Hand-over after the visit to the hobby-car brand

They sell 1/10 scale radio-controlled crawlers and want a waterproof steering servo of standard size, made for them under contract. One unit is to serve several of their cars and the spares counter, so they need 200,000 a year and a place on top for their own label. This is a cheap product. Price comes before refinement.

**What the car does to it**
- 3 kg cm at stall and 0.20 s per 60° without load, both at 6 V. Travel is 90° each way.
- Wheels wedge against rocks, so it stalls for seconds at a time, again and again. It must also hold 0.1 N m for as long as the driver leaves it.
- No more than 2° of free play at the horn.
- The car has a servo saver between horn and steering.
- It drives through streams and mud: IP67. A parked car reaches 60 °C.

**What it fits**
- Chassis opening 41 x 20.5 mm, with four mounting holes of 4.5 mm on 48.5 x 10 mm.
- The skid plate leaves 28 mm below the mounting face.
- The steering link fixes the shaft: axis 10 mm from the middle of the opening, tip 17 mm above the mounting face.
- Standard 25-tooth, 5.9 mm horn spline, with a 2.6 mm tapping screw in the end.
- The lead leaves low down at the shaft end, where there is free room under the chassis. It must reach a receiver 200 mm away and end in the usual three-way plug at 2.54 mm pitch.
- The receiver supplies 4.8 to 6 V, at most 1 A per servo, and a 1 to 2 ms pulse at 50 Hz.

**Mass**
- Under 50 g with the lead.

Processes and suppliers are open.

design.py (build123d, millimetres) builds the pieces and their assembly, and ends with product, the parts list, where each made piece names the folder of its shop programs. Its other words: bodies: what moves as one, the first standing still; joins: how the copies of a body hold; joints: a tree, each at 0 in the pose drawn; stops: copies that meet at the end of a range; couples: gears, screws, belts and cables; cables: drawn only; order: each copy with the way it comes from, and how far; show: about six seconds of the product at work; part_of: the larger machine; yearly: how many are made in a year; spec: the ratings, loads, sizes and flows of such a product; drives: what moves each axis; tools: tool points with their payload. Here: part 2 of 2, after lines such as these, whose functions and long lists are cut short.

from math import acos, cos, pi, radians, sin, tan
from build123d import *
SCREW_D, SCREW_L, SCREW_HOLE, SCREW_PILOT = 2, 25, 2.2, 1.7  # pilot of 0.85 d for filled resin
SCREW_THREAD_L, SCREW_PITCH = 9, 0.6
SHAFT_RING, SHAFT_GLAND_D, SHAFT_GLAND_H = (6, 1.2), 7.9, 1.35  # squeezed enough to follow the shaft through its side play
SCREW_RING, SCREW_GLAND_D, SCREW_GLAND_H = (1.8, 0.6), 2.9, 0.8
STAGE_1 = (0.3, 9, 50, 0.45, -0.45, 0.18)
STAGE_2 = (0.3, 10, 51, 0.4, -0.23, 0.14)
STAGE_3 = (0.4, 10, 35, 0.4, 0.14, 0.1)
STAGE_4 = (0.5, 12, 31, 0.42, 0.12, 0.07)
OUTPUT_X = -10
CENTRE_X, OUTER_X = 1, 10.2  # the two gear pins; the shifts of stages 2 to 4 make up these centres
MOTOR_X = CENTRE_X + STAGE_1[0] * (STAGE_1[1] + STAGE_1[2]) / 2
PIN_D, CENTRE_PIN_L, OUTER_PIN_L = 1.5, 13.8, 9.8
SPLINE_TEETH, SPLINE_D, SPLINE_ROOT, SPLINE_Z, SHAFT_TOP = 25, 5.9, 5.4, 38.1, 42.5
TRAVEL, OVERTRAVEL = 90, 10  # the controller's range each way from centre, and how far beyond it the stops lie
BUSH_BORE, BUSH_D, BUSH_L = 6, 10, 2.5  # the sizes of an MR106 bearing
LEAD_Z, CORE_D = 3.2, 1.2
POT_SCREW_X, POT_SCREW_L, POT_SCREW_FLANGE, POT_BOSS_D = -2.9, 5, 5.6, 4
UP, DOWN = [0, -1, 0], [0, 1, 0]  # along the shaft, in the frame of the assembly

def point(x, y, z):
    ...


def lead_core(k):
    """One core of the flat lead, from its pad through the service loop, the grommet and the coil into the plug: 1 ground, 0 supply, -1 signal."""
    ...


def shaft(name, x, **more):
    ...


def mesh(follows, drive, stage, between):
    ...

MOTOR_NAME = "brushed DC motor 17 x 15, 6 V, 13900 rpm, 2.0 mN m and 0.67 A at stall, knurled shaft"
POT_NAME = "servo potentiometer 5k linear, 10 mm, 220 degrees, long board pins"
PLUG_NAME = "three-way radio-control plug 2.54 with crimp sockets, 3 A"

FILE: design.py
CASE_SCREWS = [f"Case screw-{n}" for n in range(1, 5)]
SCREW_RINGS = [f"Screw ring-{n}" for n in range(1, 5)]
CONTACTS = [f"Plug contact-{n}" for n in range(1, 4)]

product = {
    "name": "Waterproof 3 kg standard hobby servo",
    "yearly": 200000,
    "part_of": "steering of a 1/10 radio-controlled crawler",
    "pieces": {
        "Gear cover": {"folder": "gear_cover", "material": "PBT-GF30", "finish": "black plastic"},
        "Middle case": {"folder": "middle_case", "material": "aluminium 6063-T6", "finish": "anodised aluminium"},
        "Deck": {"folder": "deck", "material": "PBT-GF30", "finish": "black plastic"},
        "Bottom cover": {"folder": "bottom_cover", "material": "PBT-GF30", "finish": "black plastic"},
        "Seam gasket": {"folder": "seam_gasket", "material": "silicone", "finish": "red rubber"},
        "Grommet": {"folder": "grommet", "material": "rubber EPDM", "finish": "black rubber"},
        "Output gear": {"folder": "output_gear", "material": "acetal (POM)", "finish": "white plastic"},
        "Third gear": {"folder": "third_gear", "material": "PA6-GF30", "finish": "black plastic"},
        "Second gear": {"folder": "second_gear", "material": "acetal (POM)", "finish": "white plastic"},
        "First gear": {"folder": "first_gear", "material": "PA6", "finish": "white plastic"},
        "Pinion": {"folder": "pinion", "material": "brass C360", "finish": "brass"},
        "Board": {"folder": "board", "material": "FR4", "finish": "green plastic"},
        "Top label": {"folder": "top_label", "material": "PET", "finish": "#4a5570 plastic"},
        "Side sticker": {"folder": "side_sticker", "material": "PET", "finish": "white plastic"},
        "Bottom sticker": {"folder": "bottom_sticker", "material": "PET", "finish": "#c9b46a plastic"},
        "Centre pin": {"bought": f"hardened needle roller {PIN_D} x {CENTRE_PIN_L}, DIN 5402-3", "material": "bearing steel 100Cr6", "finish": "steel", "grams": 0.19},
        "Outer pin": {"bought": f"hardened needle roller {PIN_D} x {OUTER_PIN_L}, DIN 5402-3", "material": "bearing steel 100Cr6", "finish": "steel", "grams": 0.14},
        "Output bush": {"bought": f"oiled sintered bronze bush {BUSH_BORE} x {BUSH_D} x {BUSH_L}", "material": "sintered bronze", "finish": "bronze", "grams": 0.8},
        "Shaft ring": {"bought": "ORING {}x{}".format(*SHAFT_RING), "material": "rubber NBR"},
        "Screw ring": {"bought": "ORING {}x{}".format(*SCREW_RING), "material": "rubber NBR"},
        "Case screw": {"bought": f"part-threaded pan-head cross-recess tapping screw {SCREW_D} x {SCREW_L}, stainless", "material": "stainless steel 304", "finish": "stainless steel", "grams": 0.7,
                       "threads": [{"male": True, "d": SCREW_D, "pitch": -SCREW_PITCH, "from": [0, 0, SCREW_THREAD_L - SCREW_L], "to": [0, 0, -SCREW_L]}]},
        "Potentiometer screw": {"bought": f"flange-head cross-recess tapping screw {SCREW_D} x {POT_SCREW_L}", "finish": "zinc steel", "grams": 0.25,
                                "threads": [{"male": True, "d": SCREW_D, "pitch": -SCREW_PITCH, "from": [0, 0, 0], "to": [0, 0, -POT_SCREW_L]}]},
        "Motor": {"bought": MOTOR_NAME, "finish": "zinc steel", "grams": 9},
        "Motor rotor": {"bought": MOTOR_NAME, "finish": "copper", "grams": 4},
        "Potentiometer": {"bought": POT_NAME, "finish": "black plastic", "grams": 1.1},
        "Potentiometer shaft": {"bought": POT_NAME, "finish": "black plastic", "grams": 0.3},
        "Plug": {"bought": PLUG_NAME, "finish": "black plastic", "grams": 0.25},
        "Plug contact": {"bought": PLUG_NAME, "material": "phosphor bronze", "finish": "brass", "grams": 0.1},
    },
    "bodies": {
        "case": ["Middle case-1"],
        "output": ["Output gear-1", "Potentiometer shaft-1"],
        "third gear": ["Third gear-1"],
        "second gear": ["Second gear-1"],
        "first gear": ["First gear-1"],
        "rotor": ["Motor rotor-1", "Pinion-1"],
    },
    "joins": [
        ["Pinion-1", "Motor rotor-1", "press"],  # on the shaft's knurl
        ["Output bush-1", "Gear cover-1", "press"],  # on crush ribs, and trapped between the seat's shoulder and the gear's collar
        ["Centre pin-1", "Deck-1", "press"],
        ["Outer pin-1", "Deck-1", "press"],
        ["Output gear-1", "Potentiometer shaft-1", "press"],  # across the flats
        ["Motor-1", "Deck-1", "glue"],  # a dab of silicone in the cradle; the peg takes the torque and the bottom cover backs it
        ["Board-1", "Motor-1", "solder"],
        ["Board-1", "Potentiometer-1", "solder"],
        ["Top label-1", "Gear cover-1", "glue"],  # all three films are self-adhesive
        ["Side sticker-1", "Gear cover-1", "glue"],
        ["Bottom sticker-1", "Bottom cover-1", "glue"],
    ],
    "joints": [
        shaft("output", OUTPUT_X, range=[-TRAVEL, TRAVEL]),
        shaft("third gear", CENTRE_X),
        shaft("second gear", OUTER_X),
        shaft("first gear", CENTRE_X),
        shaft("rotor", MOTOR_X),
    ],
    "stops": [{"joint": "output", "at": end, "between": ["Output gear-1", "Gear cover-1"]} for end in (-TRAVEL - OVERTRAVEL, TRAVEL + OVERTRAVEL)],
    "couples": [
        mesh("third gear", "output", STAGE_4, ["Third gear-1", "Output gear-1"]),
        mesh("second gear", "third gear", STAGE_3, ["Second gear-1", "Third gear-1"]),
        mesh("first gear", "second gear", STAGE_2, ["First gear-1", "Second gear-1"]),
        mesh("rotor", "first gear", STAGE_1, ["Pinion-1", "First gear-1"]),
    ],
    # Stall at 6 V: 0.62 A through the bridge, 1.85 mN m x 256 x 75 % (greased, 0.93 a stage) = 0.355 N m, less 0.015 for the shaft ring.
    # A third of that may be held for good. 13900 rpm / 256, slowed by the shaft ring, is 60 degrees in 0.192 s.
    "drives": [{"joint": "output", "by": ["Motor-1", "Motor rotor-1"], "rated": 0.1, "peak": 0.3, "speed": 300, "brake": False}],
    # 3 kg cm is the stall rating at 6 V: 3 kg on the user's horn, 10 mm long, which is not drawn
    "tools": [{"on": "Output gear-1", "at": point(OUTPUT_X - 10, 0, SHAFT_TOP), "payload_kg": 3}],
    # Supply: 4.8 to 6 V, 0.62 A at stall and 0.9 A at most as the motor reverses, from the receiver by the red and black cores (26 AWG) to J1; pulses by the white core.
    # 3.3 V, 3 mA: from regulator U2 to controller U1 and the potentiometer's track.
    # Motor: by its two tabs, soldered into the board at M1, from bridge U3 (DRV8833, 1.5 A), which has its own dead time, current limit
    # (0.74 A by R3, 0.27 ohm) and thermal cut-out. Potentiometer: its three pins, soldered into the board at RV1, the wiper to U1.
    # There is no brake, fan, fuse or stop button. U1 is bought programmed: its centre is trimmed at the final test, it slows the motor
    # toward the ends of the range, and after 3 s of stall it cuts the drive to a third until the output or the command moves.
    "cables": [
        {"d": CORE_D, "finish": f"{colour} plastic", "through": lead_core(k)} for k, colour in ((1, "black"), (0, "red"), (-1, "white"))
    ],
    "order": [
        {"put": ["Deck-1"]},
        {"put": ["Centre pin-1", "Outer pin-1"], "from": UP, "travel": 15},
        {"group": "motor", "steps": [
            {"put": ["Motor-1", "Motor rotor-1"]},
            {"put": ["Pinion-1"], "from": UP, "travel": 5}]},
        {"put": ["@motor"], "from": DOWN, "travel": 25},
        {"put": ["Potentiometer-1", "Potentiometer shaft-1"], "from": DOWN, "travel": 30},
        {"put": ["Potentiometer screw-1"], "from": DOWN, "travel": 18},
        # The board comes with the tested lead soldered on: plug crimped, grommet bonded on with sealant that fills the ribbon's valleys.
        # It goes onto pegs, pins and tabs in open view; lacquer then covers the joints and closes the strands' ends.
        {"put": ["Board-1"], "from": DOWN, "travel": 8},
        {"put": ["Plug-1", *CONTACTS], "from": [0, 0, 1], "travel": 25},
        # Over the lead and the board; heat-conducting paste fills the gap of 0.2 round the can and is not drawn
        {"put": ["Middle case-1"], "from": DOWN, "travel": 22},
        {"put": ["Seam gasket-2"], "from": UP, "travel": 16},
        {"put": ["First gear-1"], "from": UP, "travel": 15},
        {"put": ["Second gear-1"], "from": UP, "travel": 14},
        {"put": ["Output gear-1"], "from": UP, "travel": 14},
        {"put": ["Third gear-1"], "from": UP, "travel": 20},  # teeth, pins, spline and shaft ring are then greased; the grease is not drawn
        {"group": "top", "steps": [
            {"put": ["Gear cover-1"]},
            {"put": ["Shaft ring-1"], "from": DOWN, "travel": 18},
            {"put": ["Output bush-1"], "from": DOWN, "travel": 18}]},
        {"put": ["@top"], "from": UP, "travel": 24},
        {"group": "bottom", "steps": [
            {"put": ["Bottom cover-1"]},
            {"put": SCREW_RINGS, "from": DOWN, "travel": 5},
            {"put": ["Grommet-1"], "from": UP, "travel": 6},  # on the lead, drawn out by its service loop; the gasket is threaded over the plug first
            {"put": ["Seam gasket-1"], "from": UP, "travel": 4}]},
        {"put": ["@bottom"], "from": DOWN, "travel": 8},
        {"put": CASE_SCREWS, "from": DOWN, "travel": 30},
        {"put": ["Top label-1"], "from": UP, "travel": 8},
        {"put": ["Side sticker-1"], "from": [0, 0, 1], "travel": 5},
        {"put": ["Bottom sticker-1"], "from": DOWN, "travel": 5},
    ],
    "show": [
        {"move": {"output": 45}, "seconds": 0.7},
        {"move": {"output": -45}, "seconds": 1.1},
        {"move": {"output": TRAVEL}, "seconds": 1.4},
        {"move": {"output": -TRAVEL}, "seconds": 1.8},
        {"move": {"output": 0}, "seconds": 1},
    ],
    "spec": {
        "grams": 46,
        "volts": 6, "watts": 3.7,
        "ip": 67,
        "loads": [{"joint": "output", "newton_metres": 0.29}],
        "work": [{"drive": "rotor", "by": "motor", "out": "output", "travel": 2 * TRAVEL, "newtons": 290, "rated": 1.85}],
    },
}
